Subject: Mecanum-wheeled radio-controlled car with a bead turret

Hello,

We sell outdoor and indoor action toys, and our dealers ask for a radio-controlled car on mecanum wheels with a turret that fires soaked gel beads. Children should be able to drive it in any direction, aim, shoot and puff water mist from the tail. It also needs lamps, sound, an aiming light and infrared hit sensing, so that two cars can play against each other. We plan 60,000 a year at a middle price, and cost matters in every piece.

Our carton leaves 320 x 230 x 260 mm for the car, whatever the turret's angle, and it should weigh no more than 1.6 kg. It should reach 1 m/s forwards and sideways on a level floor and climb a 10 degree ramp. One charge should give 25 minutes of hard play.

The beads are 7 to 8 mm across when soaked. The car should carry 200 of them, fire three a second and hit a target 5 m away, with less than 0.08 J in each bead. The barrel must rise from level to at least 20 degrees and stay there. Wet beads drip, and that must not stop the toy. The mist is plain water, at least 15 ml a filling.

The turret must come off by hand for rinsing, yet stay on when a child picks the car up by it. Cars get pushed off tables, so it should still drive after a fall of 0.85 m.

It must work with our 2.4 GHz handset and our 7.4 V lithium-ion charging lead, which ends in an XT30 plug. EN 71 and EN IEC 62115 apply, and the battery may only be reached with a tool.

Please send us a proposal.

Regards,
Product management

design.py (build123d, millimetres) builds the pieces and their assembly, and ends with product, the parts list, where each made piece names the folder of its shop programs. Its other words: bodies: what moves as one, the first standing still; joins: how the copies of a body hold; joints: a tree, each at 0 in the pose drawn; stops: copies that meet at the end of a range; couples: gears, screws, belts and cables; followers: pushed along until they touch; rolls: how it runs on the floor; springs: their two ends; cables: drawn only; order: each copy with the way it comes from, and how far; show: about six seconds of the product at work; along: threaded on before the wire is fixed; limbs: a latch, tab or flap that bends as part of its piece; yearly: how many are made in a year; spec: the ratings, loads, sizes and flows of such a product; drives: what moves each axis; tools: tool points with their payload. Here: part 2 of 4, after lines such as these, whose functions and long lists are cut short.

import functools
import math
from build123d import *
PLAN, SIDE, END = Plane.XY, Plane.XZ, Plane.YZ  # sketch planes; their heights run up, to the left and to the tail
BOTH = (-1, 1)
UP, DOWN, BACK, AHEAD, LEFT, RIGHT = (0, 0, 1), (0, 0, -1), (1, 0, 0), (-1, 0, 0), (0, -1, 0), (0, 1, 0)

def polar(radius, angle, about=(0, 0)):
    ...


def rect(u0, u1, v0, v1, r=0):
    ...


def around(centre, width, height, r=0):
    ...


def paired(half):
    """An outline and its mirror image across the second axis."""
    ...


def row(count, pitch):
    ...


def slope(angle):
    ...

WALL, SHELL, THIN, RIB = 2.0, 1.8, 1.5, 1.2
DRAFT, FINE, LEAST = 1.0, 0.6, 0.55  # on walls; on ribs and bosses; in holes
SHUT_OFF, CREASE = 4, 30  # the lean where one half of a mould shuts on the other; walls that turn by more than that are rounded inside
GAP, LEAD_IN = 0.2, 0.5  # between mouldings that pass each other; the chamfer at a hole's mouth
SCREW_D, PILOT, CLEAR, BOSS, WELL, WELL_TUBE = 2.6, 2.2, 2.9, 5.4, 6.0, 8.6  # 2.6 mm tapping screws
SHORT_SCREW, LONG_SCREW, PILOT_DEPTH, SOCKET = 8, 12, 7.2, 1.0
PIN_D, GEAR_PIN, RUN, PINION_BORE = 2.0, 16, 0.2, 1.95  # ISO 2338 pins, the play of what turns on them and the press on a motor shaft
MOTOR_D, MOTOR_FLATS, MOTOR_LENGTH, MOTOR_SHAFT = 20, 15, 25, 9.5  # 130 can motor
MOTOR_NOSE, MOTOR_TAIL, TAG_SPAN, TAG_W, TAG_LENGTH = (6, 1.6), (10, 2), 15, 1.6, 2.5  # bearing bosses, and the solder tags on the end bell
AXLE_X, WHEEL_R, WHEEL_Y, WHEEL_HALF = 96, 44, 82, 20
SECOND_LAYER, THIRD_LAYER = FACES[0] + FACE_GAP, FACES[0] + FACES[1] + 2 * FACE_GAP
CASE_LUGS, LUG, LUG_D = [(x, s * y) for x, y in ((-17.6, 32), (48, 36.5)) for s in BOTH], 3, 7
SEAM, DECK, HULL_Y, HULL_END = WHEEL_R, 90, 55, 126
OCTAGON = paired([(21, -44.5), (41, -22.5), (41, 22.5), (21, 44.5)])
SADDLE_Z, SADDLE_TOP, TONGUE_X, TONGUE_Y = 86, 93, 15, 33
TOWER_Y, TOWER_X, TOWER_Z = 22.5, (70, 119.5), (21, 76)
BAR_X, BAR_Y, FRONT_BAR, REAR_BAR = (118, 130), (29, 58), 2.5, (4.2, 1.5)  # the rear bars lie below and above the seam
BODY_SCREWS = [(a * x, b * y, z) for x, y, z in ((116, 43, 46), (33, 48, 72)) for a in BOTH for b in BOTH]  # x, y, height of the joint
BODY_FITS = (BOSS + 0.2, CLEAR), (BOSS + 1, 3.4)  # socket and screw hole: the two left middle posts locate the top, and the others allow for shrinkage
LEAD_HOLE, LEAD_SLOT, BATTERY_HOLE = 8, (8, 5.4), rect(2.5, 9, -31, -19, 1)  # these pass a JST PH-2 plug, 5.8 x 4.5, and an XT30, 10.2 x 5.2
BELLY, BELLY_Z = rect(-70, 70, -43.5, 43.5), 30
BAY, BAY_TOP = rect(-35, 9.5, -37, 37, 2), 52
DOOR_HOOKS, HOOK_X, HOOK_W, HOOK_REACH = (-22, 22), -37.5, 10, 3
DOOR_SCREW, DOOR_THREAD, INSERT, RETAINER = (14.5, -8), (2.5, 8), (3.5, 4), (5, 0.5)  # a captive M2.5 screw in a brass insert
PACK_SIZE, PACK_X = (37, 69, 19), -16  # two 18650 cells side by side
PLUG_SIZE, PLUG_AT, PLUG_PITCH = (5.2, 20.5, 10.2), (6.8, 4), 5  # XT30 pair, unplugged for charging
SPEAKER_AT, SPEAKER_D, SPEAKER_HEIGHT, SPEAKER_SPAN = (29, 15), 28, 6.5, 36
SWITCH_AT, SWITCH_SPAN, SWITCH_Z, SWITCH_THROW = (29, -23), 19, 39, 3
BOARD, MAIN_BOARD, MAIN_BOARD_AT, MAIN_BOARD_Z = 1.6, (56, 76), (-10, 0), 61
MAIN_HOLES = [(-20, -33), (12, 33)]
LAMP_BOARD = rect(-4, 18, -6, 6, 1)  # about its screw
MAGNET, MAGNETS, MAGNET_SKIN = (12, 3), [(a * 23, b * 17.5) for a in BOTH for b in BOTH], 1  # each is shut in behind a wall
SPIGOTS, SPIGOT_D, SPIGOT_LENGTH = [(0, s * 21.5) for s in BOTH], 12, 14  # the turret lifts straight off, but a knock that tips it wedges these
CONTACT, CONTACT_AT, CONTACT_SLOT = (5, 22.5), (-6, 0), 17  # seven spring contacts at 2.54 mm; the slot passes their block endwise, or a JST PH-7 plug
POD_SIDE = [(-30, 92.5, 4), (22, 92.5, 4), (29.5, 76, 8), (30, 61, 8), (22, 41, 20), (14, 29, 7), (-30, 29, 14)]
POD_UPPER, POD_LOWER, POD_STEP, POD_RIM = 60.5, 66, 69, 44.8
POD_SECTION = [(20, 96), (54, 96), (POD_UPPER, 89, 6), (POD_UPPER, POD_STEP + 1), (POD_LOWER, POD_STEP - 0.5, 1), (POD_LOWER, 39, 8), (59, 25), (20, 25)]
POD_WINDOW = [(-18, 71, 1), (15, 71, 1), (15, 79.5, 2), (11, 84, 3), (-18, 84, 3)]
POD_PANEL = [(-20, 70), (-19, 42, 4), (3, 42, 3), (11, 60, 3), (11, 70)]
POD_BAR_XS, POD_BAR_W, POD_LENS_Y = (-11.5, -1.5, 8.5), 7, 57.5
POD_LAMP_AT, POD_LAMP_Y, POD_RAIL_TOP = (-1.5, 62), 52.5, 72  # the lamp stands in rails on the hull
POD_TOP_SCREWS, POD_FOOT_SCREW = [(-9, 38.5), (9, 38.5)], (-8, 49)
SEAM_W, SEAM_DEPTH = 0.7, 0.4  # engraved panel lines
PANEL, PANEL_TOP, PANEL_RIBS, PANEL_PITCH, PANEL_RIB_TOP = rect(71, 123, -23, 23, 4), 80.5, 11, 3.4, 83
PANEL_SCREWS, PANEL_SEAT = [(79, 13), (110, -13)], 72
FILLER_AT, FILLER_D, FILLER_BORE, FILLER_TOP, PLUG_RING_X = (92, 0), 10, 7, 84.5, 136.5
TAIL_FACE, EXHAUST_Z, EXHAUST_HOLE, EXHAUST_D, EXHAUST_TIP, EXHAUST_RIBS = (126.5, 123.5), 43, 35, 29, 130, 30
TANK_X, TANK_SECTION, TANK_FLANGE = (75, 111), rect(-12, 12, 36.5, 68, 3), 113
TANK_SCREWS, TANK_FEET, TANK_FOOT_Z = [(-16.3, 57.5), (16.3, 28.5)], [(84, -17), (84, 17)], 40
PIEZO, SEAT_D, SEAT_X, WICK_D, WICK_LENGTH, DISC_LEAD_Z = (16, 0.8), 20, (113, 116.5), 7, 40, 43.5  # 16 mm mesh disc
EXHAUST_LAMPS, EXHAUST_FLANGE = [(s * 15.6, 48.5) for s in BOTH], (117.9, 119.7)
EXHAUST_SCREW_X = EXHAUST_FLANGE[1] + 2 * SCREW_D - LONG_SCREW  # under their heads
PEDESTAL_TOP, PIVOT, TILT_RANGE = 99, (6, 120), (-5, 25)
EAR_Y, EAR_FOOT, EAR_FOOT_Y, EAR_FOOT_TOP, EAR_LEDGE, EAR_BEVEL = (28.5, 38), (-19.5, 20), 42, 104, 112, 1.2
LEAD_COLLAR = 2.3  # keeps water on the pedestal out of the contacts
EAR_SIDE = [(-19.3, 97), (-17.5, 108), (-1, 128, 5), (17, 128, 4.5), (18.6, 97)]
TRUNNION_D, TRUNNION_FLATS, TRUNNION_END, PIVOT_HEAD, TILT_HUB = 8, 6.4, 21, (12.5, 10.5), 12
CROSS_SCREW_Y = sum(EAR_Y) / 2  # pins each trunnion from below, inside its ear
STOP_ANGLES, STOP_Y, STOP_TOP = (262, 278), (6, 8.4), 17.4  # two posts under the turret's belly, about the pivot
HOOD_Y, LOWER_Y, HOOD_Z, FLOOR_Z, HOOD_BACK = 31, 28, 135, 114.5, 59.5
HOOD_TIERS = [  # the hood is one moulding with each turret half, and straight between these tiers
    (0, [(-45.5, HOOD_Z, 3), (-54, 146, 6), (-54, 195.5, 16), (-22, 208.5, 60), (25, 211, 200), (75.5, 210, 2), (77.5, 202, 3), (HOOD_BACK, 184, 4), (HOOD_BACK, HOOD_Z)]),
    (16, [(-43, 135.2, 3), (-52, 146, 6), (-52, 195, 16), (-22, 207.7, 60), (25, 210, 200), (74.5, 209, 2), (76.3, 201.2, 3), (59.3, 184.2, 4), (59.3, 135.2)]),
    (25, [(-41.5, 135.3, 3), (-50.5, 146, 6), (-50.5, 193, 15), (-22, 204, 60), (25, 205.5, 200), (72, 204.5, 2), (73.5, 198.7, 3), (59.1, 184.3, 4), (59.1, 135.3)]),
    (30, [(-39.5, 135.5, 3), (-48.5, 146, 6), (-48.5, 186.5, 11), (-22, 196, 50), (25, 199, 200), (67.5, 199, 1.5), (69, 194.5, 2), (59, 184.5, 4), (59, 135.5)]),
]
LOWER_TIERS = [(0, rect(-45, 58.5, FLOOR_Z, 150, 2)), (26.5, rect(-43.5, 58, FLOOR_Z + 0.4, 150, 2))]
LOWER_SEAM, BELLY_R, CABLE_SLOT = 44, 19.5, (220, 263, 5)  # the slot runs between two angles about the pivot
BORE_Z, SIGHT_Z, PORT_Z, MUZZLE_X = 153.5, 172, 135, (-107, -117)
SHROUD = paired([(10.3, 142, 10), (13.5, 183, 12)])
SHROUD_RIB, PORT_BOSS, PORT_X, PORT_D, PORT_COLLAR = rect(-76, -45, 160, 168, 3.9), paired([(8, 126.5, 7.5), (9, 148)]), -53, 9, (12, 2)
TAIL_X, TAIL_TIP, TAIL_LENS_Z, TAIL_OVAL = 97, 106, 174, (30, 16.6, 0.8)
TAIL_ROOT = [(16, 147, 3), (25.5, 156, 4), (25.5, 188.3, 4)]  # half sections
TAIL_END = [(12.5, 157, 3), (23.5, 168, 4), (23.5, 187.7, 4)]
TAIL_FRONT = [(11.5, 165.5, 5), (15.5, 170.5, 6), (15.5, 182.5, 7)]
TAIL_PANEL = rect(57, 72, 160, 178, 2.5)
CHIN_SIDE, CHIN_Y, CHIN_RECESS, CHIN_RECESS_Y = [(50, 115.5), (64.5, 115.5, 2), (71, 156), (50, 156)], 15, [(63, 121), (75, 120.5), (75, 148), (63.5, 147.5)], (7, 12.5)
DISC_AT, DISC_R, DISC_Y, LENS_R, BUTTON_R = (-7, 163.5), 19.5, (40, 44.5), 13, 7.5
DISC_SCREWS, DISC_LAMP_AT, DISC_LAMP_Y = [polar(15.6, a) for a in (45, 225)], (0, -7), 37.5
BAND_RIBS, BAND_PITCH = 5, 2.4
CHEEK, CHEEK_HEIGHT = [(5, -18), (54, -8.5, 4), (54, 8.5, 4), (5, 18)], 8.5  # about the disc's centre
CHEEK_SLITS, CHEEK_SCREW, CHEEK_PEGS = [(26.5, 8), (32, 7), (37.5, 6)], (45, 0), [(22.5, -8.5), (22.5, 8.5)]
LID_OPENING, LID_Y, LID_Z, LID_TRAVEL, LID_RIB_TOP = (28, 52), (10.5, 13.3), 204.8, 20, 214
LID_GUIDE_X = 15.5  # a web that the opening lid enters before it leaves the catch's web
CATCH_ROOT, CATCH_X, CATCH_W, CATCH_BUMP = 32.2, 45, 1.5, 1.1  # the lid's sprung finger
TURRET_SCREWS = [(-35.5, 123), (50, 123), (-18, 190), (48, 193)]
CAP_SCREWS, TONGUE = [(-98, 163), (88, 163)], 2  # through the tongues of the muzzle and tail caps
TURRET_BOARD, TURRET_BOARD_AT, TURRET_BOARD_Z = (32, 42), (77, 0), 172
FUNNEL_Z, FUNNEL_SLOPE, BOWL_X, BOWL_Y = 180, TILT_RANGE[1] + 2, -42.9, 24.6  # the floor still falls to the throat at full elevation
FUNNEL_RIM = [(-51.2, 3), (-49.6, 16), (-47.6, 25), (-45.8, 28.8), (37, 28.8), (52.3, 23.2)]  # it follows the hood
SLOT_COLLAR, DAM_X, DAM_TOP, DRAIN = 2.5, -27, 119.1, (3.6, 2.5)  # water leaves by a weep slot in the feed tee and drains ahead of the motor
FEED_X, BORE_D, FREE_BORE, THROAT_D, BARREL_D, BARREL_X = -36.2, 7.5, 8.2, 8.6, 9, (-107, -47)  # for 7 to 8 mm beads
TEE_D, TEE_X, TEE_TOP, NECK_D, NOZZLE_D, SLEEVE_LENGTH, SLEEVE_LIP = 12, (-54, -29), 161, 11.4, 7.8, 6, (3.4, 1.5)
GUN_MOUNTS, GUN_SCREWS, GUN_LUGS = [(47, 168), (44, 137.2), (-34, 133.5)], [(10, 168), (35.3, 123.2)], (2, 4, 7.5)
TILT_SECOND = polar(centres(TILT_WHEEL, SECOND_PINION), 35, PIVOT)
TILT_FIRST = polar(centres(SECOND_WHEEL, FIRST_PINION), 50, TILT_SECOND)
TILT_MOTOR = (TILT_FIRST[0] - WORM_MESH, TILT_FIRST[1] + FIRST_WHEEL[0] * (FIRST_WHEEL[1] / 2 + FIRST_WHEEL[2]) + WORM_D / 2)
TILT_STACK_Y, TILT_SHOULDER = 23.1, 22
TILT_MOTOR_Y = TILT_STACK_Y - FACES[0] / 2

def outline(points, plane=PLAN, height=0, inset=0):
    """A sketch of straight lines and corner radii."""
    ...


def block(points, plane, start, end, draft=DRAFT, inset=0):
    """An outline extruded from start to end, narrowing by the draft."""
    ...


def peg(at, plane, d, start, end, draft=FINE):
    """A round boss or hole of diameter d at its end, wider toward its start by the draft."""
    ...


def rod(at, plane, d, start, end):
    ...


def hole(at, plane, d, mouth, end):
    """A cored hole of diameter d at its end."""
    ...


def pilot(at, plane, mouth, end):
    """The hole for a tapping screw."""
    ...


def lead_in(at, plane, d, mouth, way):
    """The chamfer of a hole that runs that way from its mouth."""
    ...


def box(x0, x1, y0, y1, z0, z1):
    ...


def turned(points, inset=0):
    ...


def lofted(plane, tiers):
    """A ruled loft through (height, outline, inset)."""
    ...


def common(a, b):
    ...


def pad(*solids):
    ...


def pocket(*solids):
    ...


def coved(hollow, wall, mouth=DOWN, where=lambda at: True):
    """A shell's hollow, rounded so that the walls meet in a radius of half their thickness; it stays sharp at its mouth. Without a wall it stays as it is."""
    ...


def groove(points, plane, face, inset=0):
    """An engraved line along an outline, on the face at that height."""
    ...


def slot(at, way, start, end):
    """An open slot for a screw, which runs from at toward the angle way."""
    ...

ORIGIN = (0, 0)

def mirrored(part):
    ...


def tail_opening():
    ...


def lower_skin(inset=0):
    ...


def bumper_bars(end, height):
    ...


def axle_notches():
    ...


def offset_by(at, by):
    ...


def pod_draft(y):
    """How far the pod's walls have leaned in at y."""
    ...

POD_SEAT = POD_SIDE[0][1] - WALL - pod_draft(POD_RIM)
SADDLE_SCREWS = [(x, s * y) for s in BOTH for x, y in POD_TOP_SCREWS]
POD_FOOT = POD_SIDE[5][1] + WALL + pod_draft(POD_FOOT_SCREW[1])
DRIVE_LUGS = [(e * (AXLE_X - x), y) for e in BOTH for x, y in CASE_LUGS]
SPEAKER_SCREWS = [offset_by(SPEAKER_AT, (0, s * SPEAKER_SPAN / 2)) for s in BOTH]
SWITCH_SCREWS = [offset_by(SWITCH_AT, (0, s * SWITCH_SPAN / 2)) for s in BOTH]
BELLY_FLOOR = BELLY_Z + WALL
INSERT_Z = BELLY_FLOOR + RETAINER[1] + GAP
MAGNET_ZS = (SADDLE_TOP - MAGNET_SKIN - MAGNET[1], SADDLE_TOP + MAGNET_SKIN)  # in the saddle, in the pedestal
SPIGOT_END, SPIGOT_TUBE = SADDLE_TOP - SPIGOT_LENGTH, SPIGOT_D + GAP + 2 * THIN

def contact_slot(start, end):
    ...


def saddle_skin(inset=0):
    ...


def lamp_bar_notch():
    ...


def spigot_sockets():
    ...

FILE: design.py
def make_saddle():
    """The magnets go in from below, and posts on the deck shut them in. The sockets reach through the deck, which steadies them."""
    cups = [peg(at, PLAN, MAGNET[0] + 2.6, SADDLE_TOP, MAGNET_ZS[0] - 0.5) for at in MAGNETS]
    with BuildPart() as saddle:
        add(saddle_skin())
        pocket(coved(saddle_skin(SHELL), SHELL).cut(*cups, *[peg(at, PLAN, BOSS, SADDLE_TOP, SADDLE_Z) for at in SADDLE_SCREWS],
                                      block(around(CONTACT_AT, CONTACT[0] + 2.8, CONTACT[1] + 2.8), PLAN, SADDLE_TOP, SADDLE_TOP - 5.2)))
        pad(*[peg(at, PLAN, SPIGOT_TUBE, SADDLE_TOP - 1, SPIGOT_END - GAP - THIN) for at in SPIGOTS])
        pocket(lamp_bar_notch(), *[hole(at, PLAN, CLEAR, SADDLE_Z, SADDLE_TOP) for at in SADDLE_SCREWS], contact_slot(SADDLE_Z, SADDLE_TOP - 3))
        pocket(*[hole(at, PLAN, MAGNET[0] + 0.1, SADDLE_Z, SADDLE_TOP - MAGNET_SKIN) for at in MAGNETS], *spigot_sockets(),
               block(around(CONTACT_AT, CONTACT[0] + 0.1, CONTACT[1] + 0.1), PLAN, SADDLE_TOP - 4, SADDLE_TOP + 1, -FINE))
        pocket(*[lead_in(at, PLAN, SPIGOT_D + 2 * GAP, SADDLE_TOP, -1) for at in SPIGOTS])
    return saddle.part


def door_shape(inset, start, end):
    tabs = [around(DOOR_SCREW, 13, 8.6, 4.2), *[rect(HOOK_X, HOOK_X + 6, y - HOOK_W / 2, y + HOOK_W / 2) for y in DOOR_HOOKS]]
    return block(BAY, PLAN, start, end, 0, inset - 1.2).fuse(*[block(tab, PLAN, start, end, 0, inset) for tab in tabs])


def hook_windows():
    """Through the foot of the bay's front wall: the cavity forms the part behind the door's edge, and the core the part ahead of it."""
    edge, half, top = HOOK_X - 0.15, HOOK_W / 2 + 0.15, BELLY_FLOOR + SHELL + 0.5
    return [[box(x, edge, y - half, y + half, BELLY_FLOOR - 0.15, top) for y in DOOR_HOOKS] for x in (BAY[0][0] + 1, edge - HOOK_REACH - 1)]


def insert_seat():
    return [rod(DOOR_SCREW, PLAN, RETAINER[0] + 0.4, BELLY_Z, INSERT_Z), rod(DOOR_SCREW, PLAN, INSERT[0], BELLY_Z, INSERT_Z + INSERT[1]),
            rod(DOOR_SCREW, PLAN, CLEAR, BELLY_Z, BELLY_Z + DOOR_THREAD[1] + 1)]


def battery_bay():
    return block(BAY, PLAN, BELLY_Z - 1, BAY_TOP, DRAFT, -0.4)


def body_wells():
    return [peg((x, y), PLAN, WELL, 10, z - WALL) for x, y, z in BODY_SCREWS]


def body_socket(x, y, z):
    socket, clear = BODY_FITS[0 if abs(x) < AXLE_X and y < 0 else 1]
    return rod((x, y), PLAN, socket, z, z + 2), rod((x, y), PLAN, clear, z - 3, z + 1)


def plug_ribs():
    """They hang from the bay's roof: one keeps the battery plug on the door, and one stands between plug and cells."""
    (x, y), half, top, cells = PLUG_AT, PLUG_SIZE[1] / 2 + GAP, BELLY_FLOOR + PLUG_SIZE[2] + GAP, PACK_X + PACK_SIZE[0] / 2 + GAP
    rib = block(around(PLUG_AT, RIB + 0.2, 2 * half + 2 * WALL), PLAN, BAY_TOP + 1, top - 1.2, FINE)
    return [rib.cut(box(x - 2, x + 2, y - half, y + half, BELLY_FLOOR, top)), block(rect(cells, cells + 1.4, y - half, y + half), PLAN, BAY_TOP + 1, BELLY_FLOOR + 1, 0.5)]


def make_tub():
    board_screws = [offset_by(MAIN_BOARD_AT, at) for at in MAIN_HOLES]
    pod_screws = [(POD_FOOT_SCREW[0], s * POD_FOOT_SCREW[1]) for s in BOTH]
    posts = [*[(at, SEAM - LUG) for at in DRIVE_LUGS], *[(at, TANK_FOOT_Z) for at in TANK_FEET], *[(at, BELLY_FLOOR + SPEAKER_HEIGHT) for at in SPEAKER_SCREWS],
             *[(at, SWITCH_Z) for at in SWITCH_SCREWS]]
    inside = [*[peg(at, PLAN, BOSS, 10, top) for at, top in posts], *[peg((x, y), PLAN, WELL_TUBE, 10, z + SOCKET) for x, y, z in BODY_SCREWS],
              block(BAY, PLAN, BELLY_Z - 1, BAY_TOP + WALL, DRAFT, -WALL - 0.4),
              peg(DOOR_SCREW, PLAN, 2 * INSERT[0], BELLY_Z, BELLY_Z + DOOR_THREAD[1] + 1 + RIB), door_shape(-THIN, BELLY_Z, BELLY_FLOOR + THIN),
              peg(SPEAKER_AT, PLAN, SPEAKER_D + 2.6, BELLY_Z, BELLY_FLOOR + 2.5).cut(rod(SPEAKER_AT, PLAN, SPEAKER_D + 0.3, BELLY_Z - 1, SEAM))]
    pack_ribs = [block(points, PLAN, BAY_TOP + 1, BELLY_FLOOR + 5, 0.5) for points in (*[rect(PACK_X + PACK_SIZE[0] / 2 + GAP, 12, y - 0.8, y + 0.8) for y in (-33, 33)],
                 *[rect(x - 0.8, x + 0.8, s * (PACK_SIZE[1] / 2 + GAP), s * 42) for x in (PACK_X - 9, PACK_X + 9) for s in BOTH])]
    grille = [SPEAKER_AT, *[polar(4.5 * ring, 60 * k / ring, SPEAKER_AT) for ring in (1, 2) for k in range(6 * ring)]]
    with BuildPart() as tub:
        add(lower_skin())
        pad(*bumper_bars(-1, -FRONT_BAR), *bumper_bars(1, -REAR_BAR[0]), *[peg(at, PLAN, BOSS, 40, POD_FOOT) for at in pod_screws])
        pocket(coved(lower_skin(WALL), WALL, UP).cut(*inside))
        pad(block(BAY, PLAN, SEAM - 1, BAY_TOP + WALL, DRAFT, -WALL - 0.4 + (SEAM - BELLY_Z) * slope(DRAFT)),
            *[peg((x, y), PLAN, WELL_TUBE, SEAM - 1, z + SOCKET) for x, y, z in BODY_SCREWS], *[peg(at, PLAN, BOSS, BAY_TOP + 1, MAIN_BOARD_Z) for at in board_screws],
            *[peg((x, -y), PLAN, 2.4, BAY_TOP + 1, MAIN_BOARD_Z) for x, y in board_screws])
        pocket(coved(battery_bay(), WALL).cut(*pack_ribs, *plug_ribs()), door_shape(-0.15, BELLY_Z - 1, BELLY_FLOOR), tail_opening(), *axle_notches())
        pocket(*body_wells(), *[cutter for at in BODY_SCREWS for cutter in body_socket(*at)])
        pocket(*[pilot(at, PLAN, top, BELLY_Z + 1 if abs(at[0]) < BELLY[1][0] else 25) for at, top in posts], *[pilot(at, PLAN, MAIN_BOARD_Z, BAY_TOP + 1) for at in board_screws],
               *insert_seat(), *[pilot(at, PLAN, POD_FOOT, POD_FOOT + PILOT_DEPTH - 0.6) for at in pod_screws])
        pocket(*[rod(at, PLAN, 2, BELLY_Z - 1, BELLY_FLOOR + 1) for at in grille], block(around(SWITCH_AT, 6, 6 + SWITCH_THROW, 1), PLAN, BELLY_Z - 1, BELLY_FLOOR + 1, 0),
               block(BATTERY_HOLE, PLAN, BAY_TOP - 1, BAY_TOP + 3, 0), *[window for part in hook_windows() for window in part])
    return tub.part


def make_battery_door():
    """It hooks over the tub's floor in front and swings shut; a washer keeps its one screw in it."""
    with BuildPart() as door:
        add(door_shape(0, BELLY_Z, BELLY_FLOOR))
        pad(*[block(rect(x - RIB / 2, x + RIB / 2, -32, 32), PLAN, BELLY_FLOOR, BELLY_FLOOR + 0.8) for x in (PACK_X - 9, PACK_X + 9)])
        pad(*[block(around((HOOK_X, y), 2 * HOOK_REACH, HOOK_W - 0.4, 1), PLAN, BELLY_FLOOR, BELLY_FLOOR + SHELL, 5) for y in DOOR_HOOKS])
        pocket(rod(DOOR_SCREW, PLAN, CLEAR, BELLY_Z - 1, BELLY_FLOOR + 1))
    return door.part


def make_speaker_clamp():
    with BuildPart() as clamp:
        extrude(outline(around(ORIGIN, 8, SPEAKER_SPAN + 8, 4)), WALL)
        with GridLocations(0, SPEAKER_SPAN, 1, 2):
            Hole(CLEAR / 2)
    return clamp.part


# Side pods

def pod_skin(inset=0):
    section, knee = [(-y, *rest) for y, *rest in POD_SECTION], POD_LOWER - 2.5 - 0.4 * inset
    walls = lofted(SIDE, [(TONGUE_Y, POD_SIDE, inset), (knee, POD_SIDE, inset + pod_draft(knee)), (knee + 3, POD_SIDE, inset + 3.3)])
    return common(walls, block(section, END, -40, 40, 0, inset))


def pod_notches():
    """Room for hull and saddle. The edges that run along the pull lean 3 degrees, for the mould to shut on."""
    hull = [(-44, DECK + 0.3), (-50.2, DECK + GAP), (-54.5, DECK - 4.1), (-HULL_Y - GAP, SEAM), (-HULL_Y - GAP, 41.8), (-50.1, 36.7), (-44, 36.35)]
    over_deck = [(-44, DECK + 0.55), hull[1], (-44, DECK - 1)]
    return [block(hull, END, -40, 40, 0), box(-40, 40, -POD_RIM, 0, 20, DECK), *[block(over_deck, END, e * (TONGUE_X + 1), e * 40, 0) for e in BOTH],
            *[block(rect(e * TONGUE_X, e * 40, 80, 100), SIDE, TONGUE_Y - 1, POD_RIM, 3, -0.5) for e in BOTH]]


def pod_screw_holes():
    """Two through the tongue and one through the foot."""
    return [*[rod((x, -y), PLAN, CLEAR, POD_SEAT - 0.5, 120) for x, y in POD_TOP_SCREWS], rod((POD_FOOT_SCREW[0], -POD_FOOT_SCREW[1]), PLAN, CLEAR, POD_FOOT + 0.5, 0)]


def pod_window():
    return block(POD_WINDOW, SIDE, POD_UPPER + 1, POD_LENS_Y)


@functools.cache
def make_left_pod():
    with BuildPart() as pod:
        add(pod_skin())
        pocket(groove(POD_PANEL, SIDE, POD_LOWER), common(groove(POD_WINDOW, SIDE, POD_UPPER, -3), box(-40, 40, -70, 0, POD_STEP + 1.5, DECK)))
        pocket(pod_skin(WALL).cut(peg(POD_LAMP_AT, SIDE, BOSS, POD_LOWER, POD_LENS_Y), block(POD_WINDOW, SIDE, POD_UPPER, POD_LENS_Y, DRAFT, -RIB - 0.1)))
        pocket(*pod_notches(), *pod_screw_holes(), pod_window(), pilot(POD_LAMP_AT, SIDE, POD_LENS_Y, POD_LOWER - 1.2))
    return pod.part


def make_right_pod():
    return mirrored(make_left_pod())


def make_pod_lens():
    """About its screw; z points outward from the face that bears on the pod. Its ledge keeps the lamp board down in its rails."""
    bottom, top, ledge = POD_WINDOW[0][1] - POD_LAMP_AT[1], POD_WINDOW[-1][1] - POD_LAMP_AT[1], LAMP_BOARD[1][0] + GAP
    with BuildPart() as lens:
        extrude(outline(paired([(4, -3.5, 2), (5, bottom - 3.5), (18, bottom - 1), (18, top + 1, 2)])), -THIN)
        pad(block(rect(-4, 4, ledge, ledge + THIN), PLAN, -1, POD_LAMP_Y - BOARD - POD_LENS_Y),
            *[block(around((x - POD_LAMP_AT[0], (bottom + top) / 2 - 0.3), POD_BAR_W, top - bottom - 1.2, 2.8), PLAN, 0, 3, 15) for x in POD_BAR_XS])
        pocket(rod(ORIGIN, PLAN, CLEAR, -6, 1))
    return lens.part


# Mist unit

def make_ribbed_panel():
    start, stop = PANEL[0][0], PANEL[1][0]
    rib = lambda y: common(block([(start + 1.5, PANEL_TOP - 1), (start + 3, PANEL_RIB_TOP, 1), (stop - 3, PANEL_RIB_TOP, 2.5), (stop - 0.2, TOWER_Z[1] + 0.5),
                                  (stop - 3, TOWER_Z[1] + 0.5)], SIDE, y - 2, y + 2, 0),
                           block(rect(start, stop + 1, -y - 1.1, -y + 1.1), PLAN, TOWER_Z[1], PANEL_RIB_TOP + 1, 3))
    with BuildPart() as panel:
        extrude(outline(PANEL, PLAN, TOWER_Z[1]), 1)
        extrude(outline(PANEL, PLAN, TOWER_Z[1] + 1), PANEL_TOP - TOWER_Z[1] - 1, taper=30)
        pad(*[rib(y) for y in row(PANEL_RIBS, PANEL_PITCH)])
        pocket(block(rect(start - 1, FILLER_AT[0], -11.9, 11.9), PLAN, PANEL_RIB_TOP + 1, PANEL_TOP, 0))
        pocket(block(rect(FILLER_AT[0] - 12.5, FILLER_AT[0] - 9, -4.5, 4.5, 1), PLAN, PANEL_TOP, PANEL_TOP - 0.7, 20))
        pad(peg(FILLER_AT, PLAN, 14, PANEL_TOP - 1, FILLER_TOP, 18))
        pocket(block(PANEL, PLAN, TOWER_Z[1], PANEL_TOP - SHELL, 25, WALL).cut(*[peg(at, PLAN, BOSS + 0.2, PANEL_TOP, TOWER_Z[1] - 1) for at in PANEL_SCREWS]),
               peg(FILLER_AT, PLAN, FILLER_D + 0.4, TOWER_Z[1], FILLER_TOP + 1))
        pad(*[peg(at, PLAN, BOSS, TOWER_Z[1] + 1, PANEL_SEAT) for at in PANEL_SCREWS])
        pocket(*[pilot(at, PLAN, PANEL_SEAT, PANEL_SEAT + PILOT_DEPTH) for at in PANEL_SCREWS])
    return panel.part


def make_filler_plug():
    """About the filler's mouth; the groove in its stem vents the tank."""
    reach = PLUG_RING_X - FILLER_AT[0]
    with BuildPart() as plug:
        with BuildSketch():
            Circle(6.5)
            add(outline(rect(0, reach - 6, -3, 3)))
            with Locations((reach, 0)):
                Circle(7.5)
                Circle(4.8, mode=Mode.SUBTRACT)
        extrude(amount=WALL)
        revolve(outline([(1.8, 0), (FILLER_BORE / 2 + 0.3, 0), (FILLER_BORE / 2 + 0.3, -5), (FILLER_BORE / 2 - 0.5, -6), (2, -6)], SIDE), Axis.Z)
        pocket(box(-8, 0.4 - FILLER_BORE / 2, -0.6, 0.6, -7, 0.4))
    return plug.part


def tail_skin(inset=0):
    (low, high), (bottom, top) = TAIL_FACE, TOWER_Z
    face = block([(100, bottom - 5), (low, bottom - 5), (low, EXHAUST_Z + 12, 60), (high, top + 2), (100, top + 2)], SIDE, -30, 30, 0, inset)
    return common(block(rect(-TOWER_Y + 0.1, TOWER_Y - 0.1, bottom, top - 0.1, 2), END, TOWER_X[1] + GAP - bool(inset), 135, 2, inset), face)


def exhaust_hole():
    mouth = peg((0, EXHAUST_Z), END, EXHAUST_HOLE - 1, TAIL_FACE[0] + 1, TAIL_FACE[0] - THIN, 45)
    return peg((0, EXHAUST_Z), END, EXHAUST_HOLE - 1, 130, EXHAUST_FLANGE[1], 3).fuse(mouth)


def make_tail_panel():
    with BuildPart() as panel:
        add(tail_skin())
        fillet([edge for edge in panel.edges() if edge.bounding_box().min.X > TOWER_X[1] + 1 and abs(edge.center().Y) + abs(edge.center().Z - sum(TOWER_Z) / 2) > 20], SHELL)
        pocket(tail_skin(SHELL).cut(*[peg(at, END, BOSS, 130, EXHAUST_FLANGE[1]) for at in TANK_SCREWS], peg((0, EXHAUST_Z), END, EXHAUST_HOLE + 4, 130, EXHAUST_FLANGE[1])))
        pocket(exhaust_hole(), *[pilot(at, END, EXHAUST_FLANGE[1], EXHAUST_SCREW_X + LONG_SCREW + 0.5) for at in TANK_SCREWS])
    return panel.part


def ear_plate(start, end, r):
    """A round plate about the exhaust with an ear to each screw."""
    turn = math.degrees(math.atan2(TANK_SCREWS[0][1] - EXHAUST_Z, TANK_SCREWS[0][0]))
    span = math.hypot(TANK_SCREWS[0][1] - EXHAUST_Z, TANK_SCREWS[0][0])
    ears = block(around((0, EXHAUST_Z), 2 * span + 6.5, 6.5, 3.2), END, start, end).rotate(Axis((0, 0, EXHAUST_Z), (1, 0, 0)), turn)
    return peg((0, EXHAUST_Z), END, 2 * r, start, end, DRAFT).fuse(ears)


def disc_lead_notch():
    return block(rect(-13, -7, DISC_LEAD_Z - 1.5, DISC_LEAD_Z + 1.5), END, SEAT_X[1] + 1, SEAT_X[1] - 1.3)


EXHAUST_AXIS = Plane((0, 0, EXHAUST_Z), (0, 1, 0), (1, 0, 0))


def make_exhaust_ring():
    """Its neck presses the mesh disc into the seat; the mist leaves through the ribbed mouth."""
    r, disc, (back, front) = EXHAUST_D / 2, SEAT_X[1] - 1, EXHAUST_FLANGE
    section = [(5.5, disc), (7.2, disc), (7.4, back, 0.6), (8.5, back), (8.7, EXHAUST_TIP - 5, 1), (r - 2, EXHAUST_TIP - 2.8, 0.8), (r - 1.7, back), (r + 1.5, back), (r + 1.5, front),
               (r - 0.08, front, 0.9), (r - 0.4, EXHAUST_TIP - 1, 1), (r - 2, EXHAUST_TIP - 0.8), (6.5, EXHAUST_TIP - 3.3), (6, back)]
    rib = block([(7, EXHAUST_TIP - 3.6), (7, EXHAUST_TIP - 2.2), (r - 1.6, EXHAUST_TIP), (r - 0.8, EXHAUST_TIP - 1.5)], SIDE, -0.5, 0.5, 0)
    with BuildPart() as ring:
        add(ear_plate(back, front, EXHAUST_HOLE / 2 + 1.2).cut(rod((0, EXHAUST_Z), END, EXHAUST_D + 2.4, back - 1, front + 1)))
        pad(turned(section).moved(EXHAUST_AXIS.location), *[rib.rotate(Axis.Z, k * 360 / EXHAUST_RIBS).moved(EXHAUST_AXIS.location) for k in range(EXHAUST_RIBS)])
        pocket(*[rod(at, END, CLEAR, back - 1, front + 1) for at in TANK_SCREWS])
    return ring.part


def filler_neck():
    return peg(FILLER_AT, PLAN, FILLER_D - 0.2, TANK_SECTION[2][1] - 1, FILLER_TOP)


def tank_wells():
    return [hole(at, END, BOSS, TANK_X[1], EXHAUST_SCREW_X) for at in TANK_SCREWS]


def make_tank():
    front, back = TANK_X
    with BuildPart() as tank:
        add(block(TANK_SECTION, END, back, front, FINE, -0.4))
        pad(ear_plate(back, TANK_FLANGE, SEAT_D / 2 + 2.2), block(TANK_SECTION, END, back, TANK_FLANGE, DRAFT, -0.4), filler_neck())
        pad(block(around((0, EXHAUST_LAMPS[0][1]), 38, 6.8, 3.3), END, back, TANK_FLANGE), peg((0, EXHAUST_Z), END, SEAT_D + 2.6, TANK_FLANGE, SEAT_X[1]),
            *[peg(at, END, d, back, top) for at in TANK_SCREWS for d, top in ((WELL_TUBE - 0.8, EXHAUST_SCREW_X + SHELL), (BOSS, EXHAUST_FLANGE[0]))])
        pad(*[block(rect(s * 11, s * 20.5, TANK_FOOT_Z, TANK_FOOT_Z + WALL), END, TANK_FLANGE, TANK_FEET[0][0] - 3.5, 0.5, -0.24) for s in BOTH])
        pocket(block(TANK_SECTION, END, front - 1, back, FINE, THIN), rod((0, EXHAUST_Z), END, WICK_D, back - 1, TANK_FLANGE + 1),
               hole((0, EXHAUST_Z), END, SEAT_D, SEAT_X[1], TANK_FLANGE))
        pocket(peg(FILLER_AT, PLAN, FILLER_BORE - 0.3, FILLER_TOP, 60, 0.5), *[hole(at, END, CLEAR, EXHAUST_FLANGE[0], back) for at in TANK_SCREWS],
               *[rod(at, END, 3.1, back, TANK_FLANGE + 1) for at in EXHAUST_LAMPS])
        pocket(*[slot(at, 180, TANK_FOOT_Z - 1, TANK_FOOT_Z + 3) for at in TANK_FEET], disc_lead_notch(), *tank_wells())
    return tank.part


def make_tank_lid():
    front = TANK_X[0]
    with BuildPart() as lid:
        extrude(outline(TANK_SECTION, END, front), -THIN)
        pad(block(TANK_SECTION, END, front, front + THIN, DRAFT, THIN + 0.1).cut(block(TANK_SECTION, END, front + 2, front, DRAFT, THIN + 0.1 + RIB)))
    return lid.part


def make_disc_seat():
    """Stands on the tank's flange; drawn free, 0.3 thicker under the disc than it sits."""
    height, under = SEAT_X[1] - SEAT_X[0], SEAT_X[1] - SEAT_X[0] - 1 - PIEZO[1] + 0.3
    with BuildPart() as seat:
        revolve(outline([(5.5, 0), (SEAT_D / 2, 0), (SEAT_D / 2, height), (PIEZO[0] / 2, height), (PIEZO[0] / 2, under), (5.5, under)], SIDE), Axis.Z)
        pocket(disc_lead_notch().moved(EXHAUST_AXIS.offset(SEAT_X[0]).location.inverse()))
    return seat.part


# Pedestal

def trunnion_section(play):
    d, flats = TRUNNION_D + play, TRUNNION_FLATS + play
    return common(rod(ORIGIN, PLAN, d, -1, 0), box(-d, d, -flats / 2, flats / 2, -2, 1)).faces().sort_by(Axis.Z)[-1]


def trunnion_hole(side, from_y, to_y):
    return Solid.extrude(trunnion_section(0).moved(Plane((PIVOT[0], side * from_y, PIVOT[1]), (1, 0, 0), (0, 1, 0)).location), (0, side * (to_y - from_y), 0))


def pedestal_skin(inset=0):
    knee, solids = PEDESTAL_TOP - 2.6, []
    for s in BOTH:
        foot = rect(*EAR_FOOT, s * EAR_Y[0], s * EAR_FOOT_Y, 1)
        step = rect(EAR_FOOT[0] - 1, EAR_FOOT[1], s * (EAR_Y[0] + 0.4), s * (EAR_FOOT_Y - 0.8))
        bevel = [(-s * (EAR_Y[1] - EAR_BEVEL - 0.3), EAR_SIDE, inset), (-s * (EAR_Y[1] + 1), EAR_SIDE, inset or EAR_BEVEL + 1.3)]
        ear = common(lofted(SIDE, [(-s * 20, EAR_SIDE, inset), *bevel]), block(rect(-30, 30, s * EAR_Y[0], s * EAR_Y[1]), PLAN, knee - 1, 130, FINE, inset))
        solids += [block(foot, PLAN, knee - 1, EAR_FOOT_TOP - inset, FINE, inset), ear]
        ledge = [(0, knee), (s * EAR_FOOT_Y, knee), (s * EAR_FOOT_Y, EAR_LEDGE - 3.5), (s * (EAR_Y[1] - 1), EAR_LEDGE), (0, EAR_LEDGE)]
        solids += [common(common(block(step, PLAN, knee, EAR_LEDGE, DRAFT, inset), block(ledge, END, -30, 30, 0, inset)), block(EAR_SIDE, SIDE, -50, 50, 0, 0.3 + inset))]
    if inset:
        return coved(block(OCTAGON, PLAN, SADDLE_TOP - 1, PEDESTAL_TOP - inset, 8, inset - 0.2), inset).fuse(*[coved(solid, inset) for solid in solids])
    bevel = lofted(PLAN, [(knee, OCTAGON, (knee - SADDLE_TOP) * slope(DRAFT)), (PEDESTAL_TOP, OCTAGON, 3.6)])
    return block(OCTAGON, PLAN, SADDLE_TOP, knee).fuse(bevel).fuse(*solids)


def tilt_stop(side):
    """A post that the ends of the notch in the turret's belly meet; it leans as they do."""
    post = block([polar(r, a, PIVOT) for r, a in zip((STOP_TOP, 22, 22, STOP_TOP), sorted(STOP_ANGLES * 2))], SIDE, 0, -side * 10, SHUT_OFF, -STOP_Y[1] * slope(SHUT_OFF))
    return common(post, block(rect(-10, 20, side * STOP_Y[0], side * STOP_Y[1]), PLAN, PEDESTAL_TOP - 1, PEDESTAL_TOP + 5, FINE))

def make_pedestal():
    """Ribs from skirt to skirt take the ears' moment when the turret is forced against a stop."""
    ribs = [*[rect(-45, 45, s * (EAR_Y[0] + 0.1), s * (EAR_Y[0] + 0.1 + THIN)) for s in BOTH],
            *[rect(x - THIN / 2, x + THIN / 2, s * MAGNETS[-1][1], s * 50) for x in (EAR_FOOT[0] - 0.5, EAR_FOOT[1] + 0.5) for s in BOTH]]
    sole = MAGNET_ZS[1]
    with BuildPart() as pedestal:
        add(pedestal_skin())
        pocket(pedestal_skin(SHELL).cut(*[block(rib, PLAN, PEDESTAL_TOP, sole, FINE) for rib in ribs]))
        pad(*[peg(at, PLAN, MAGNET[0] + 2.6, PEDESTAL_TOP - 1, sole) for at in MAGNETS], *[peg(at, PLAN, SPIGOT_D, PEDESTAL_TOP - 1, SPIGOT_END, LEAST) for at in SPIGOTS])
        chamfer(pedestal.edges().group_by(Axis.Z)[0], LEAD_IN)
        pad(block(around(CONTACT_AT, CONTACT[0] + 2.8, CONTACT[1] + 2.8), PLAN, PEDESTAL_TOP - 1, sole), *[tilt_stop(s) for s in BOTH],
            block(around(CONTACT_AT, CONTACT[0] + 2.5, CONTACT_SLOT + 2.4, 1.5), PLAN, PEDESTAL_TOP, PEDESTAL_TOP + LEAD_COLLAR))
        pocket(*[hole(at, PLAN, MAGNET[0] + 0.1, SADDLE_TOP, sole + MAGNET[1]) for at in MAGNETS],
               *[hole(at, PLAN, SPIGOT_D - 2 * THIN - 0.4, SPIGOT_END, PEDESTAL_TOP - SHELL) for at in SPIGOTS],
               block(around(CONTACT_AT, CONTACT[0] + 0.1, CONTACT[1] + 0.1), PLAN, PEDESTAL_TOP - SHELL, SADDLE_TOP, -FINE))
        pocket(contact_slot(PEDESTAL_TOP - 2 * SHELL, PEDESTAL_TOP + LEAD_COLLAR), *[trunnion_hole(s, EAR_Y[0] - 1, EAR_Y[1] + 1) for s in BOTH])
    return pedestal.part


def make_pedestal_sole():
    """Welded to the pedestal's ribs and cups, it shuts the magnets in and braces the spigots."""
    with BuildPart() as sole:
        with BuildSketch(PLAN.offset(SADDLE_TOP)):
            add(outline(OCTAGON, inset=SHELL + 0.4))
            Rectangle(2 * OCTAGON[1][0], 2 * (EAR_Y[0] + RIB), mode=Mode.INTERSECT)
            with Locations(*SPIGOTS):
                Circle(SPIGOT_D / 2 + GAP, mode=Mode.SUBTRACT)
            with Locations(CONTACT_AT):
                Rectangle(CONTACT[0] + 2 * GAP, CONTACT[1] + 2 * GAP, mode=Mode.SUBTRACT)
        extrude(amount=MAGNET_SKIN)
    return sole.part


PIVOT_CAP_Y = EAR_Y[1] - 0.18
CROSS_HOLES = [(0, CROSS_SCREW_Y - PIVOT_CAP_Y), (0, -1.2)]  # for the screw; to core the shank under the head


def trunnion_play(y):
    """The trunnion is tight in the ear's outer wall, and narrows from there by the draft."""
    return 0.1 - 2 * (PIVOT_CAP_Y - y) * slope(LEAST)


def make_pivot_cap():
    """An imitation screw head whose flatted shank is the trunnion; z = 0 bears on the ear."""
    length, top = PIVOT_CAP_Y - TRUNNION_END, 4.7
    with BuildPart() as cap:
        loft([trunnion_section(trunnion_play(y)).moved(Pos(0, 0, y - PIVOT_CAP_Y)) for y in (PIVOT_CAP_Y, TRUNNION_END)], ruled=True)
        chamfer(cap.faces().sort_by(Axis.Z)[0].edges(), 0.5)
        revolve(outline([(0, 0), (PIVOT_HEAD[0] / 2, 0), (PIVOT_HEAD[0] / 2 - 0.1, 2.6, 0.5), (PIVOT_HEAD[1] / 2, 2.6), (PIVOT_HEAD[1] / 2 - 0.1, top, 0.7), (0, top)], SIDE),
                Axis.Z)
        pocket(peg(ORIGIN, PLAN, 3.2, -length, CROSS_HOLES[0][1] - SCREW_D), *[rod(at, SIDE, PILOT, -TRUNNION_D, TRUNNION_D) for at in CROSS_HOLES])
        pocket(*[block(around(ORIGIN, *size, 0.7), PLAN, top, top - 2.6, 3) for size in ((6.4, 1.6), (1.6, 6.4))])
    return cap.part


# Turret. The left half is drawn, and the right one is cut from its mirror image.

def ridged(half):
    """A section from its half, with a slight ridge top and bottom for the draft."""
    (y0, z0, _), (y1, z1, _) = half[0], half[-1]
    return [(0, z0 - y0 * slope(DRAFT)), *half, (0, z1 + y1 * slope(DRAFT)), *[(-p[0], *p[1:]) for p in half[::-1]]]


def tail_housing(inset):
    return lofted(END, [(54, ridged(TAIL_ROOT), inset), (TAIL_X + 4, ridged(TAIL_END), inset)])


@functools.cache
def turret_skin(inset=0):
    middle, beyond = -bool(inset), 3 * bool(inset)
    if inset:
        hood = [(y - shift, points, inset * steep) for (y, points), shift, steep in zip(HOOD_TIERS, (1, 0.3, 0.8, inset - 1), (1, 1.1, 1.35, 1.35))]
        lower = [(middle, LOWER_TIERS[0][1], inset), (LOWER_Y - inset, LOWER_TIERS[1][1], inset)]
    else:
        hood = [*[(y, points, 0) for y, points in HOOD_TIERS], (HOOD_Y, HOOD_TIERS[-1][1], 1)]
        lower = [*[(y, points, 0) for y, points in LOWER_TIERS], (LOWER_Y, LOWER_TIERS[-1][1], 1.4)]
    ends = block(rect(MUZZLE_X[0] - beyond, TAIL_X + beyond, 100, 220), SIDE, middle, HOOD_Y, FINE)
    chin = block(CHIN_SIDE, SIDE, middle, CHIN_Y - inset, 2, inset)
    chin = common(chin, block(rect(40, CHIN_RECESS[0][0] - inset, 100, 160), SIDE, middle, HOOD_Y)) if inset else chin
    port = common(block(PORT_BOSS, END, PORT_X - 1, -35, 0, inset), block(rect(PORT_X + inset, 0, 100, 160), SIDE, middle, HOOD_Y))
    with BuildPart() as skin:
        add(lofted(SIDE, hood))
        pad(lofted(SIDE, lower), common(block(SHROUD, END, MUZZLE_X[0] - 5, -40, 0, inset), ends), common(tail_housing(inset), ends))
        pad(chin, port, peg(PIVOT, SIDE, 2 * (BELLY_R - inset) - 1, middle, LOWER_Y - 0.6 - inset, DRAFT))
    return skin.part


def band_rib(z):
    plan = [(-53.7, -10), (-52.8, -16), (-51.3, -25), (-49.2, -30.4), (-47.6, -HOOD_Y - 0.8), (-27, -HOOD_Y - 0.8), (-27, -25), (-44, -10)]
    return lofted(PLAN, [(z - 1, plan, 1.1), (z - 0.5, plan, 0), (z + 0.5, plan, 0), (z + 1, plan, 1.1)])


def about_disc(at, side):
    """Where a point of the cheek or bezel falls on the turret's left (-1) or right wall."""
    return (DISC_AT[0] + at[0], DISC_AT[1] - side * at[1])


DISC_LAMP, DISC_LEAD = offset_by(DISC_AT, DISC_LAMP_AT), offset_by(DISC_AT, (0, 8.5))
LID_SLOT = (LID_OPENING[0] - 2 - LID_TRAVEL, LID_OPENING[1] + 2.3)


def belly_notch(angles, full_y, to_y):
    """It spans these angles at full_y, and widens toward the joint face."""
    return block([polar(r, a, PIVOT) for r, a in zip((15, 24, 24, 15), sorted(angles * 2))], SIDE, -1, to_y, SHUT_OFF, -(full_y + 1) * slope(SHUT_OFF))


def turret_notches():
    """What is open to the joint face: lid opening, cable slot, the notch for the tilt stops, port, the recess in the chin and the drain."""
    stops, (front, back), (flat, edge) = [angle + tilt for angle, tilt in zip(STOP_ANGLES, TILT_RANGE)], LID_OPENING, CHIN_RECESS_Y
    opening = [(front, 1), (front + GAP, -LID_Y[0], 5), (back - GAP, -LID_Y[0], 2.5), (back, 1)]
    recess = lofted(SIDE, [(-1, CHIN_RECESS, 0), (flat, CHIN_RECESS, 0.45), (edge, [(x + edge - flat, z) for x, z in CHIN_RECESS], 0.8)])
    return [block(opening, PLAN, LID_Z + THIN, 215, 0), belly_notch(CABLE_SLOT[:2], CABLE_SLOT[2], CABLE_SLOT[2]),
            belly_notch(stops, STOP_Y[1] + 0.1, STOP_Y[1] + 0.8), rod((0, PORT_Z), END, PORT_D, PORT_X - 3, PORT_X + 6), recess,
            block(rect(DAM_X - GAP - DRAIN[0], DAM_X - GAP, FLOOR_Z - 1, DAM_TOP), SIDE, -1, DRAIN[1])]


@functools.cache
def turret_outside():
    panel = block(TAIL_PANEL, SIDE, 28, 23, 10).cut(tail_housing(0.6), box(40, HOOD_BACK + 0.5, -40, 0, 100, 200))
    with BuildPart() as outside:
        add(turret_skin())
        pad(*[band_rib(DISC_AT[1] + dz) for dz in row(BAND_RIBS, BAND_PITCH)], block(around((DISC_AT[0] - DISC_R, DISC_AT[1]), 7, 11, 3.4), SIDE, HOOD_Y - 1, HOOD_Y + 2.5, 3))
        pad(block(SHROUD_RIB, SIDE, 10, 13.4, 15), peg(PIVOT, SIDE, TILT_HUB + 2.6, LOWER_Y - 1, EAR_Y[0] + 0.1), peg(DISC_LAMP, SIDE, BOSS, HOOD_Y - 1, DISC_LAMP_Y))
        pad(common(rod((0, PORT_Z), END, PORT_COLLAR[0], PORT_X - PORT_COLLAR[1] - 1, PORT_X + 1), block(rect(PORT_X - PORT_COLLAR[1], 0, 100, 160), SIDE, 0, HOOD_Y)))
        pocket(panel, box(LOWER_SEAM, LOWER_SEAM + SEAM_W, -LOWER_Y - 1, SEAM_DEPTH - LOWER_Y, FLOOR_Z, HOOD_Z - 0.5))
    return outside.part


def turret_rib(x0, x1, z0, z1, to_y=0):
    return block(rect(x0, x1, z0, z1), SIDE, HOOD_Y + 1, to_y, 0.5, -(HOOD_Y + 1 - to_y) * slope(0.5))


THROAT_X = FEED_X + (NECK_D + GAP) / 2
RAMP_X, RAMP_END = THROAT_X + (FUNNEL_Z + THIN - TEE_TOP) / slope(FUNNEL_SLOPE), FUNNEL_RIM[-1][0]  # the bowl's floor runs on above the rim as a ramp


def floor_z(x):
    return TEE_TOP + (x - THROAT_X) * slope(FUNNEL_SLOPE)


def along_rim(front, back, lift):
    """The side view of the funnel's upper face, moved square to itself."""
    knee = RAMP_X - lift * slope(FUNNEL_SLOPE / 2)
    return [(front, FUNNEL_Z + THIN + lift), (knee, FUNNEL_Z + THIN + lift), (back, FUNNEL_Z + THIN + lift + (back - knee) * slope(FUNNEL_SLOPE))]


def rim_strip(front, back, low, high):
    return along_rim(front, back, low) + along_rim(front, back, high)[::-1]


def turret_half(side, bosses):
    """The shell with the rails of lid, funnel and board and the dam behind the drain, which both halves share."""
    (x, _), (length, width), rib, lid_top = TURRET_BOARD_AT, TURRET_BOARD, turret_rib, LID_Z + THIN + GAP
    webs = [rib(at, at + 1, LID_Z - 1, 214, y)
            for at, y in ((LID_SLOT[0] - 1.1, 0), (LID_GUIDE_X, LID_Y[0]), (LID_OPENING[0] - 1.1, 0), (CATCH_X - 2.7, LID_Y[0]), (LID_SLOT[1] + 0.1, 0))]
    ribs = [*webs, rib(LID_SLOT[0] - 1, LID_SLOT[1] + 1, LID_Z - 1.4, LID_Z - 0.3, LID_Y[0]), rib(RAMP_END + GAP, RAMP_END + GAP + 1, floor_z(RAMP_END) - 3, LID_Z - 0.5),
            rib(DAM_X, DAM_X + RIB, FLOOR_Z, DAM_TOP), rib(PORT_X + 3.9, PORT_X + 4.9, 124, 143),
            *[block(rim_strip(-42, FUNNEL_RIM[-2][0], lift, lift + RIB), SIDE, HOOD_Y + 1, HOOD_Y - 4, 0.5, -0.04) for lift in (-THIN - GAP - RIB, GAP)],
            *[rib(62, 93, z, z + RIB, width / 2 - 1.5) for z in (TURRET_BOARD_Z - RIB - GAP, TURRET_BOARD_Z + BOARD + GAP)],
            *[rib(at, at + RIB, TURRET_BOARD_Z - 1, TURRET_BOARD_Z + 3, y) for at, y in ((x - length / 2 - RIB - GAP, 18), (x, width / 2 + GAP), (x + length / 2 + GAP, 10))]]
    trim = [*[(at, CLEAR) for at in (*DISC_SCREWS, CHEEK_SCREW)], *[(at, 2.7) for at in CHEEK_PEGS]]
    with BuildPart() as half:
        add(turret_outside())
        pocket(turret_skin(SHELL).cut(*ribs, *bosses))
        pocket(*turret_notches(), block(rect(*LID_SLOT, LID_Z - GAP, lid_top), SIDE, -1, LID_Y[1] + GAP, 0.5, -0.1), pilot(DISC_LAMP, SIDE, DISC_LAMP_Y, HOOD_Y - 0.8),
               rod(DISC_LEAD, SIDE, LEAD_HOLE, HOOD_Y - 3, HOOD_Y + 1))
        pocket(*[rod(about_disc(at, side), SIDE, d, HOOD_Y - SHELL, HOOD_Y + 1) for at, d in trim])
    return half.part


def make_left_turret():
    x, z = TILT_MOTOR
    back, reach, near = x - MOTOR_LENGTH, MOTOR_D / 2 + GAP, TILT_MOTOR_Y - 4
    posts = [*[(at, 0, 19) for at in TURRET_SCREWS], (CAP_SCREWS[0], TONGUE / 2, 10.2), (CAP_SCREWS[1], TONGUE / 2, 17),
             *[(at, GUN_LUGS[1], 23) for at in GUN_MOUNTS]]  # place, top, end of the hole
    pins = [(TILT_FIRST, TILT_STACK_Y + GAP, 4.3), (TILT_SECOND, TILT_STACK_Y - SECOND_LAYER + GAP, 5.6)]
    cradle = [turret_rib(*size, near) for size in ((back + 1, x - 1, z + reach, z + reach + RIB), (back + 1, back + 14, z - reach - RIB, z - reach),
                                                   (x + GAP, x + GAP + RIB, z - 4.5, z + 9))]
    cradle.append(turret_rib(back - GAP - RIB, back - GAP, z - 9, z + 9, TILT_MOTOR_Y + TAG_W))  # it stops short of the tags
    bosses = [*[peg(at, SIDE, BOSS, HOOD_Y + 1, top, 0.5) for at, top, _ in posts], *[peg(at, SIDE, 4.8, HOOD_Y + 1, top) for at, top, _ in pins],
              peg(PIVOT, SIDE, TILT_HUB + 3.4, LOWER_Y, TILT_SHOULDER + GAP)]
    with BuildPart() as half:
        add(turret_half(-1, bosses + cradle))
        pad(*[peg(at, SIDE, BOSS - 1, 0, -SOCKET) for at in TURRET_SCREWS])
        pocket(*[block(rect(-TILT_MOTOR_Y - d / 2, 0, z - d / 2, z + d / 2, d / 2), END, a, b, 0)
                 for d, a, b in ((MOTOR_NOSE[0] + GAP, x, x + 1.8), (MOTOR_TAIL[0] + GAP, back - 2, back))])
        pocket(*[pilot(at, SIDE, top - SOCKET, end) for at, top, end in posts], *[rod(at, SIDE, PIN_D + 0.02, top - 1, top + depth) for at, top, depth in pins],
               hole(PIVOT, SIDE, TILT_HUB + 0.15, TILT_SHOULDER, HOOD_Y))
    return half.part


def turret_wells():
    """(place, the face that meets the other half or a tongue), as drawn on the left."""
    return [*[(at, SOCKET) for at in TURRET_SCREWS], *[(at, TONGUE / 2) for at in CAP_SCREWS]]


def turret_well_holes():
    """The screw wells and the trunnion's bearing."""
    return [peg(at, SIDE, WELL - 0.4, HOOD_Y + 3, face + WALL, 0.5) for at, face in turret_wells()] + [hole(PIVOT, SIDE, TRUNNION_D, HOOD_Y, TRUNNION_END)]


def make_right_turret():
    tubes = [peg(at, SIDE, WELL_TUBE - 0.4, HOOD_Y + 1, 0 if at in TURRET_SCREWS else face, 0.5) for at, face in turret_wells()]
    with BuildPart() as half:
        add(turret_half(1, [*tubes, peg(PIVOT, SIDE, TRUNNION_D + 3.6, LOWER_Y, TRUNNION_END)]))
        pocket(*turret_well_holes(), *[rod(at, SIDE, CLEAR, 0, face + 3) for at, face in turret_wells()])
        pocket(*[rod(at, SIDE, BOSS - 1 + GAP, -1, SOCKET) for at in TURRET_SCREWS])
        mirror(about=SIDE, mode=Mode.REPLACE)
    return half.part


def tongue(points):
    """The lug of an end cap, which a screw holds between the turret's halves."""
    ends = [p[0] for p in points]
    root, tip = sorted((min(ends), max(ends)), key=abs, reverse=True)
    return common(block(points, SIDE, -2, 2, 0), block(rect(-TONGUE / 2, TONGUE / 2, 100, 200), END, root, tip, 0.5))


def free_bore():
    """Ahead of the barrel the bead flies clear of the wall."""
    return hole((0, BORE_Z), END, FREE_BORE, MUZZLE_X[1] - 6, BARREL_X[0] - 0.1)


def make_muzzle_cap():
    (back, front), (x, z), socket = MUZZLE_X, CAP_SCREWS[0], BARREL_X[0] + 3.5
    with BuildPart() as cap:
        add(lofted(END, [(back, SHROUD, -0.4), (front + 1, SHROUD, -0.2), (front, SHROUD, 0.8)]))
        pad(block(SHROUD, END, front, front - 1.2, 20, 2.6), block(SHROUD, END, back, back + 2, 3, SHELL + 0.15), peg((0, SIGHT_Z), END, 11.5, front, front - 7, 3),
            peg((0, BORE_Z), END, 13, front, front - 3, 3), peg((0, BORE_Z), END, 10.6, front, front - 5.8, 3))
        pocket(block(SHROUD, END, back + 2, front + 1, DRAFT, SHELL + 1.2), hole((0, SIGHT_Z), END, 6.55, front + 2, front - 5))
        pocket(rod((0, SIGHT_Z), END, 3, front, front - 8), peg((0, SIGHT_Z), END, 5.5, front - 7, front - 6.4, 30))
        pad(peg((0, BORE_Z), END, TEE_D, front, socket), tongue([(front, z - 4.4), (x + 3.5, z - 3.7, 1), (x + 3.5, z + 3.5, 1), (front, z + 3.7)]))
        pocket(rod((x, z), SIDE, CLEAR, -2, 2), free_bore(), hole((0, BORE_Z), END, BARREL_D + 0.15, socket, BARREL_X[0] - 0.1))
    return cap.part


def tail_windows(start, end, inset):
    middle = (0, TAIL_LENS_Z)
    bars = [block(around((0, TAIL_LENS_Z + dz), w, h, h / 2), END, start, end, 0, inset) for dz, w, h in ((0, 19.5, 7, ), (5.9, 16, 2.2), (-5.9, 16, 2.2))]
    ring = block(around(middle, 27, 14.4, 7.2), END, start, end, 0, inset).cut(block(around(middle, 22.4, 9.8, 4.9), END, start, end, 0, -inset))
    return [*bars, *[common(ring, box(90, 110, s * (9.6 + inset), s * 20, TAIL_LENS_Z - 4.6 + inset, TAIL_LENS_Z + 4.6 - inset)) for s in BOTH]]


def make_tail_cap():
    mouth, face, (x, z) = ridged(TAIL_END), ridged(TAIL_FRONT), CAP_SCREWS[1]
    with BuildPart() as cap:
        add(lofted(END, [(TAIL_X, mouth, -0.5), (TAIL_X + 2, mouth, -0.3), (TAIL_TIP, face, 0)]))
        pad(block(mouth, END, TAIL_X, TAIL_X - 2, 3, SHELL), block(around((0, TAIL_LENS_Z), *TAIL_OVAL[:2], TAIL_OVAL[1] / 2 - 0.1), END, TAIL_TIP, TAIL_TIP + TAIL_OVAL[2], 10))
        pocket(lofted(END, [(TAIL_X - 2, mouth, SHELL + 1.1), (TAIL_X + 1.5, mouth, SHELL + 1.3), (TAIL_TIP - SHELL, face, 0.2)]), *tail_windows(TAIL_TIP - 3, TAIL_TIP + 2, 0))
        pad(tongue([(x - 3.5, z - 3, 1), (TAIL_X - 2, z - 3.5), (TAIL_X + 2.5, z - 3.5), (TAIL_TIP - 1, z + 2.4), (TAIL_TIP - 1, z + 3), (x - 3.5, z + 2.8, 1)]))
        pocket(rod(CAP_SCREWS[1], SIDE, CLEAR, -2, 2))
    return cap.part


def make_tail_lens():
    seat, stop = TAIL_TIP - SHELL, TURRET_BOARD_AT[0] + TURRET_BOARD[0] / 2 + RIB + 2 * GAP + 0.1
    with BuildPart() as lens:
        extrude(outline(around((0, TAIL_LENS_Z), 29.4, 15.6, 7.8), END, seat), -THIN)
        pad(*tail_windows(seat, TAIL_TIP + TAIL_OVAL[2], 0.12), *[block(around((s * 12, TAIL_LENS_Z), 1.8, 4), END, seat - 1, stop) for s in BOTH])
    return lens.part


def make_port_bezel():
    """Its axis is z, pointing forward; the infrared lamp sits on z = 0."""
    r = PORT_D / 2 - 0.1
    with BuildPart() as bezel:
        revolve(outline([(1.55, 0), (r, 0), (r, 1.9), (r + 1.1, 1.9), (r + 1.1, 3.5), (r, 3.5), (r - 0.1, 7.5, 0.6), (2.4, 7.5), (1.55, 4)], SIDE), Axis.Z)
    return bezel.part


def bezel_notches():
    """For the end of the ribbed band, and for the light that goes on into the cheek."""
    return [block(around((-DISC_R, 0), 7.6, 11.6, 3.6), PLAN, -1, 2.7, 0), box(DISC_R - 3, DISC_R + 1, -4, 4, -1, 3)]


def make_disc_bezel():
    """z points outward from the turret's wall."""
    knee, top = (y - HOOD_Y for y in DISC_Y)
    outside = [(0, 0), (DISC_R, 0), (DISC_R - 0.4, knee, 2), (LENS_R + 2.5, top), (0, top)]
    with BuildPart() as bezel:
        revolve(outline(outside, SIDE), Axis.Z)
        pocket(turned([(0, -1), (DISC_R - SHELL, -1), (DISC_R - SHELL - 0.3, knee - 0.7), (LENS_R + 1.9, top - SHELL),
                       (0, top - SHELL)]).cut(*[peg(at, PLAN, BOSS - 0.4, top, 0) for at in DISC_SCREWS]))
        pocket(rod(ORIGIN, PLAN, 2 * LENS_R + GAP, top - SHELL, top + 1), *[pilot(at, PLAN, 0, PILOT_DEPTH + 2) for at in DISC_SCREWS], *bezel_notches())
        with PolarLocations(0, 8):
            pocket(box(LENS_R, LENS_R + 3.2, -0.5, 0.5, top - 0.6, top + 1))
    return bezel.part


def make_disc_lens():
    top = DISC_Y[1] - HOOD_Y
    seat = top - SHELL
    section = [(0, top + 3), (BUTTON_R - 0.3, top + 2.7, 0.8), (BUTTON_R, top + 1.2), (LENS_R - 0.1, top + 0.3), (LENS_R - 0.05, seat), (LENS_R + 1.4, seat),
               (LENS_R + 1.4, seat - RIB), (LENS_R - 2, seat - RIB), (LENS_R - 2.2, top - 1.2), (BUTTON_R - 2, top - 0.3), (BUTTON_R - 2.3, top + 1), (0, top + 1.2)]
    with BuildPart() as lens:
        revolve(outline(section, SIDE), Axis.Z)
        pocket(*[rod(at, PLAN, BOSS + 0.3, seat - 2, seat) for at in DISC_SCREWS])
        pad(*[block(around((e * (LENS_R - 0.8), 0), 1.8, 4), PLAN, seat - 1, 0.1) for e in BOTH])
    return lens.part


def slits(start, end, inset):
    return [block(around((x, 0), 2.4, length, 1.2), PLAN, start, end, 0, inset) for x, length in CHEEK_SLITS]


def cheek_notch():
    return peg(ORIGIN, PLAN, 2 * DISC_R - 0.1, 0, CHEEK_HEIGHT + 1, 2).fuse(block(rect(0, 12.6, -20, 20), PLAN, 0, CHEEK_HEIGHT + 1))


def cheek_skin():
    with BuildPart() as skin:
        extrude(outline(CHEEK), CHEEK_HEIGHT - 2, taper=6)
        add(block(CHEEK, PLAN, CHEEK_HEIGHT - 2, CHEEK_HEIGHT, 50, (CHEEK_HEIGHT - 2) * slope(6)))
    return skin.part


def make_cheek_cover():
    under = CHEEK_HEIGHT - THIN
    with BuildPart() as cover:
        add(cheek_skin())
        pocket(coved(block(CHEEK, PLAN, 0, under, 10, THIN + 0.1), THIN, where=lambda at: at.X > DISC_R).cut(peg(CHEEK_SCREW, PLAN, BOSS, CHEEK_HEIGHT, 0)), cheek_notch())
        pad(*[peg(at, PLAN, 2.5, under + 0.5, 0.1 - SHELL) for at in CHEEK_PEGS])
        pocket(pilot(CHEEK_SCREW, PLAN, 0, PILOT_DEPTH), *slits(under - 1, CHEEK_HEIGHT + 1, 0))
    return cover.part
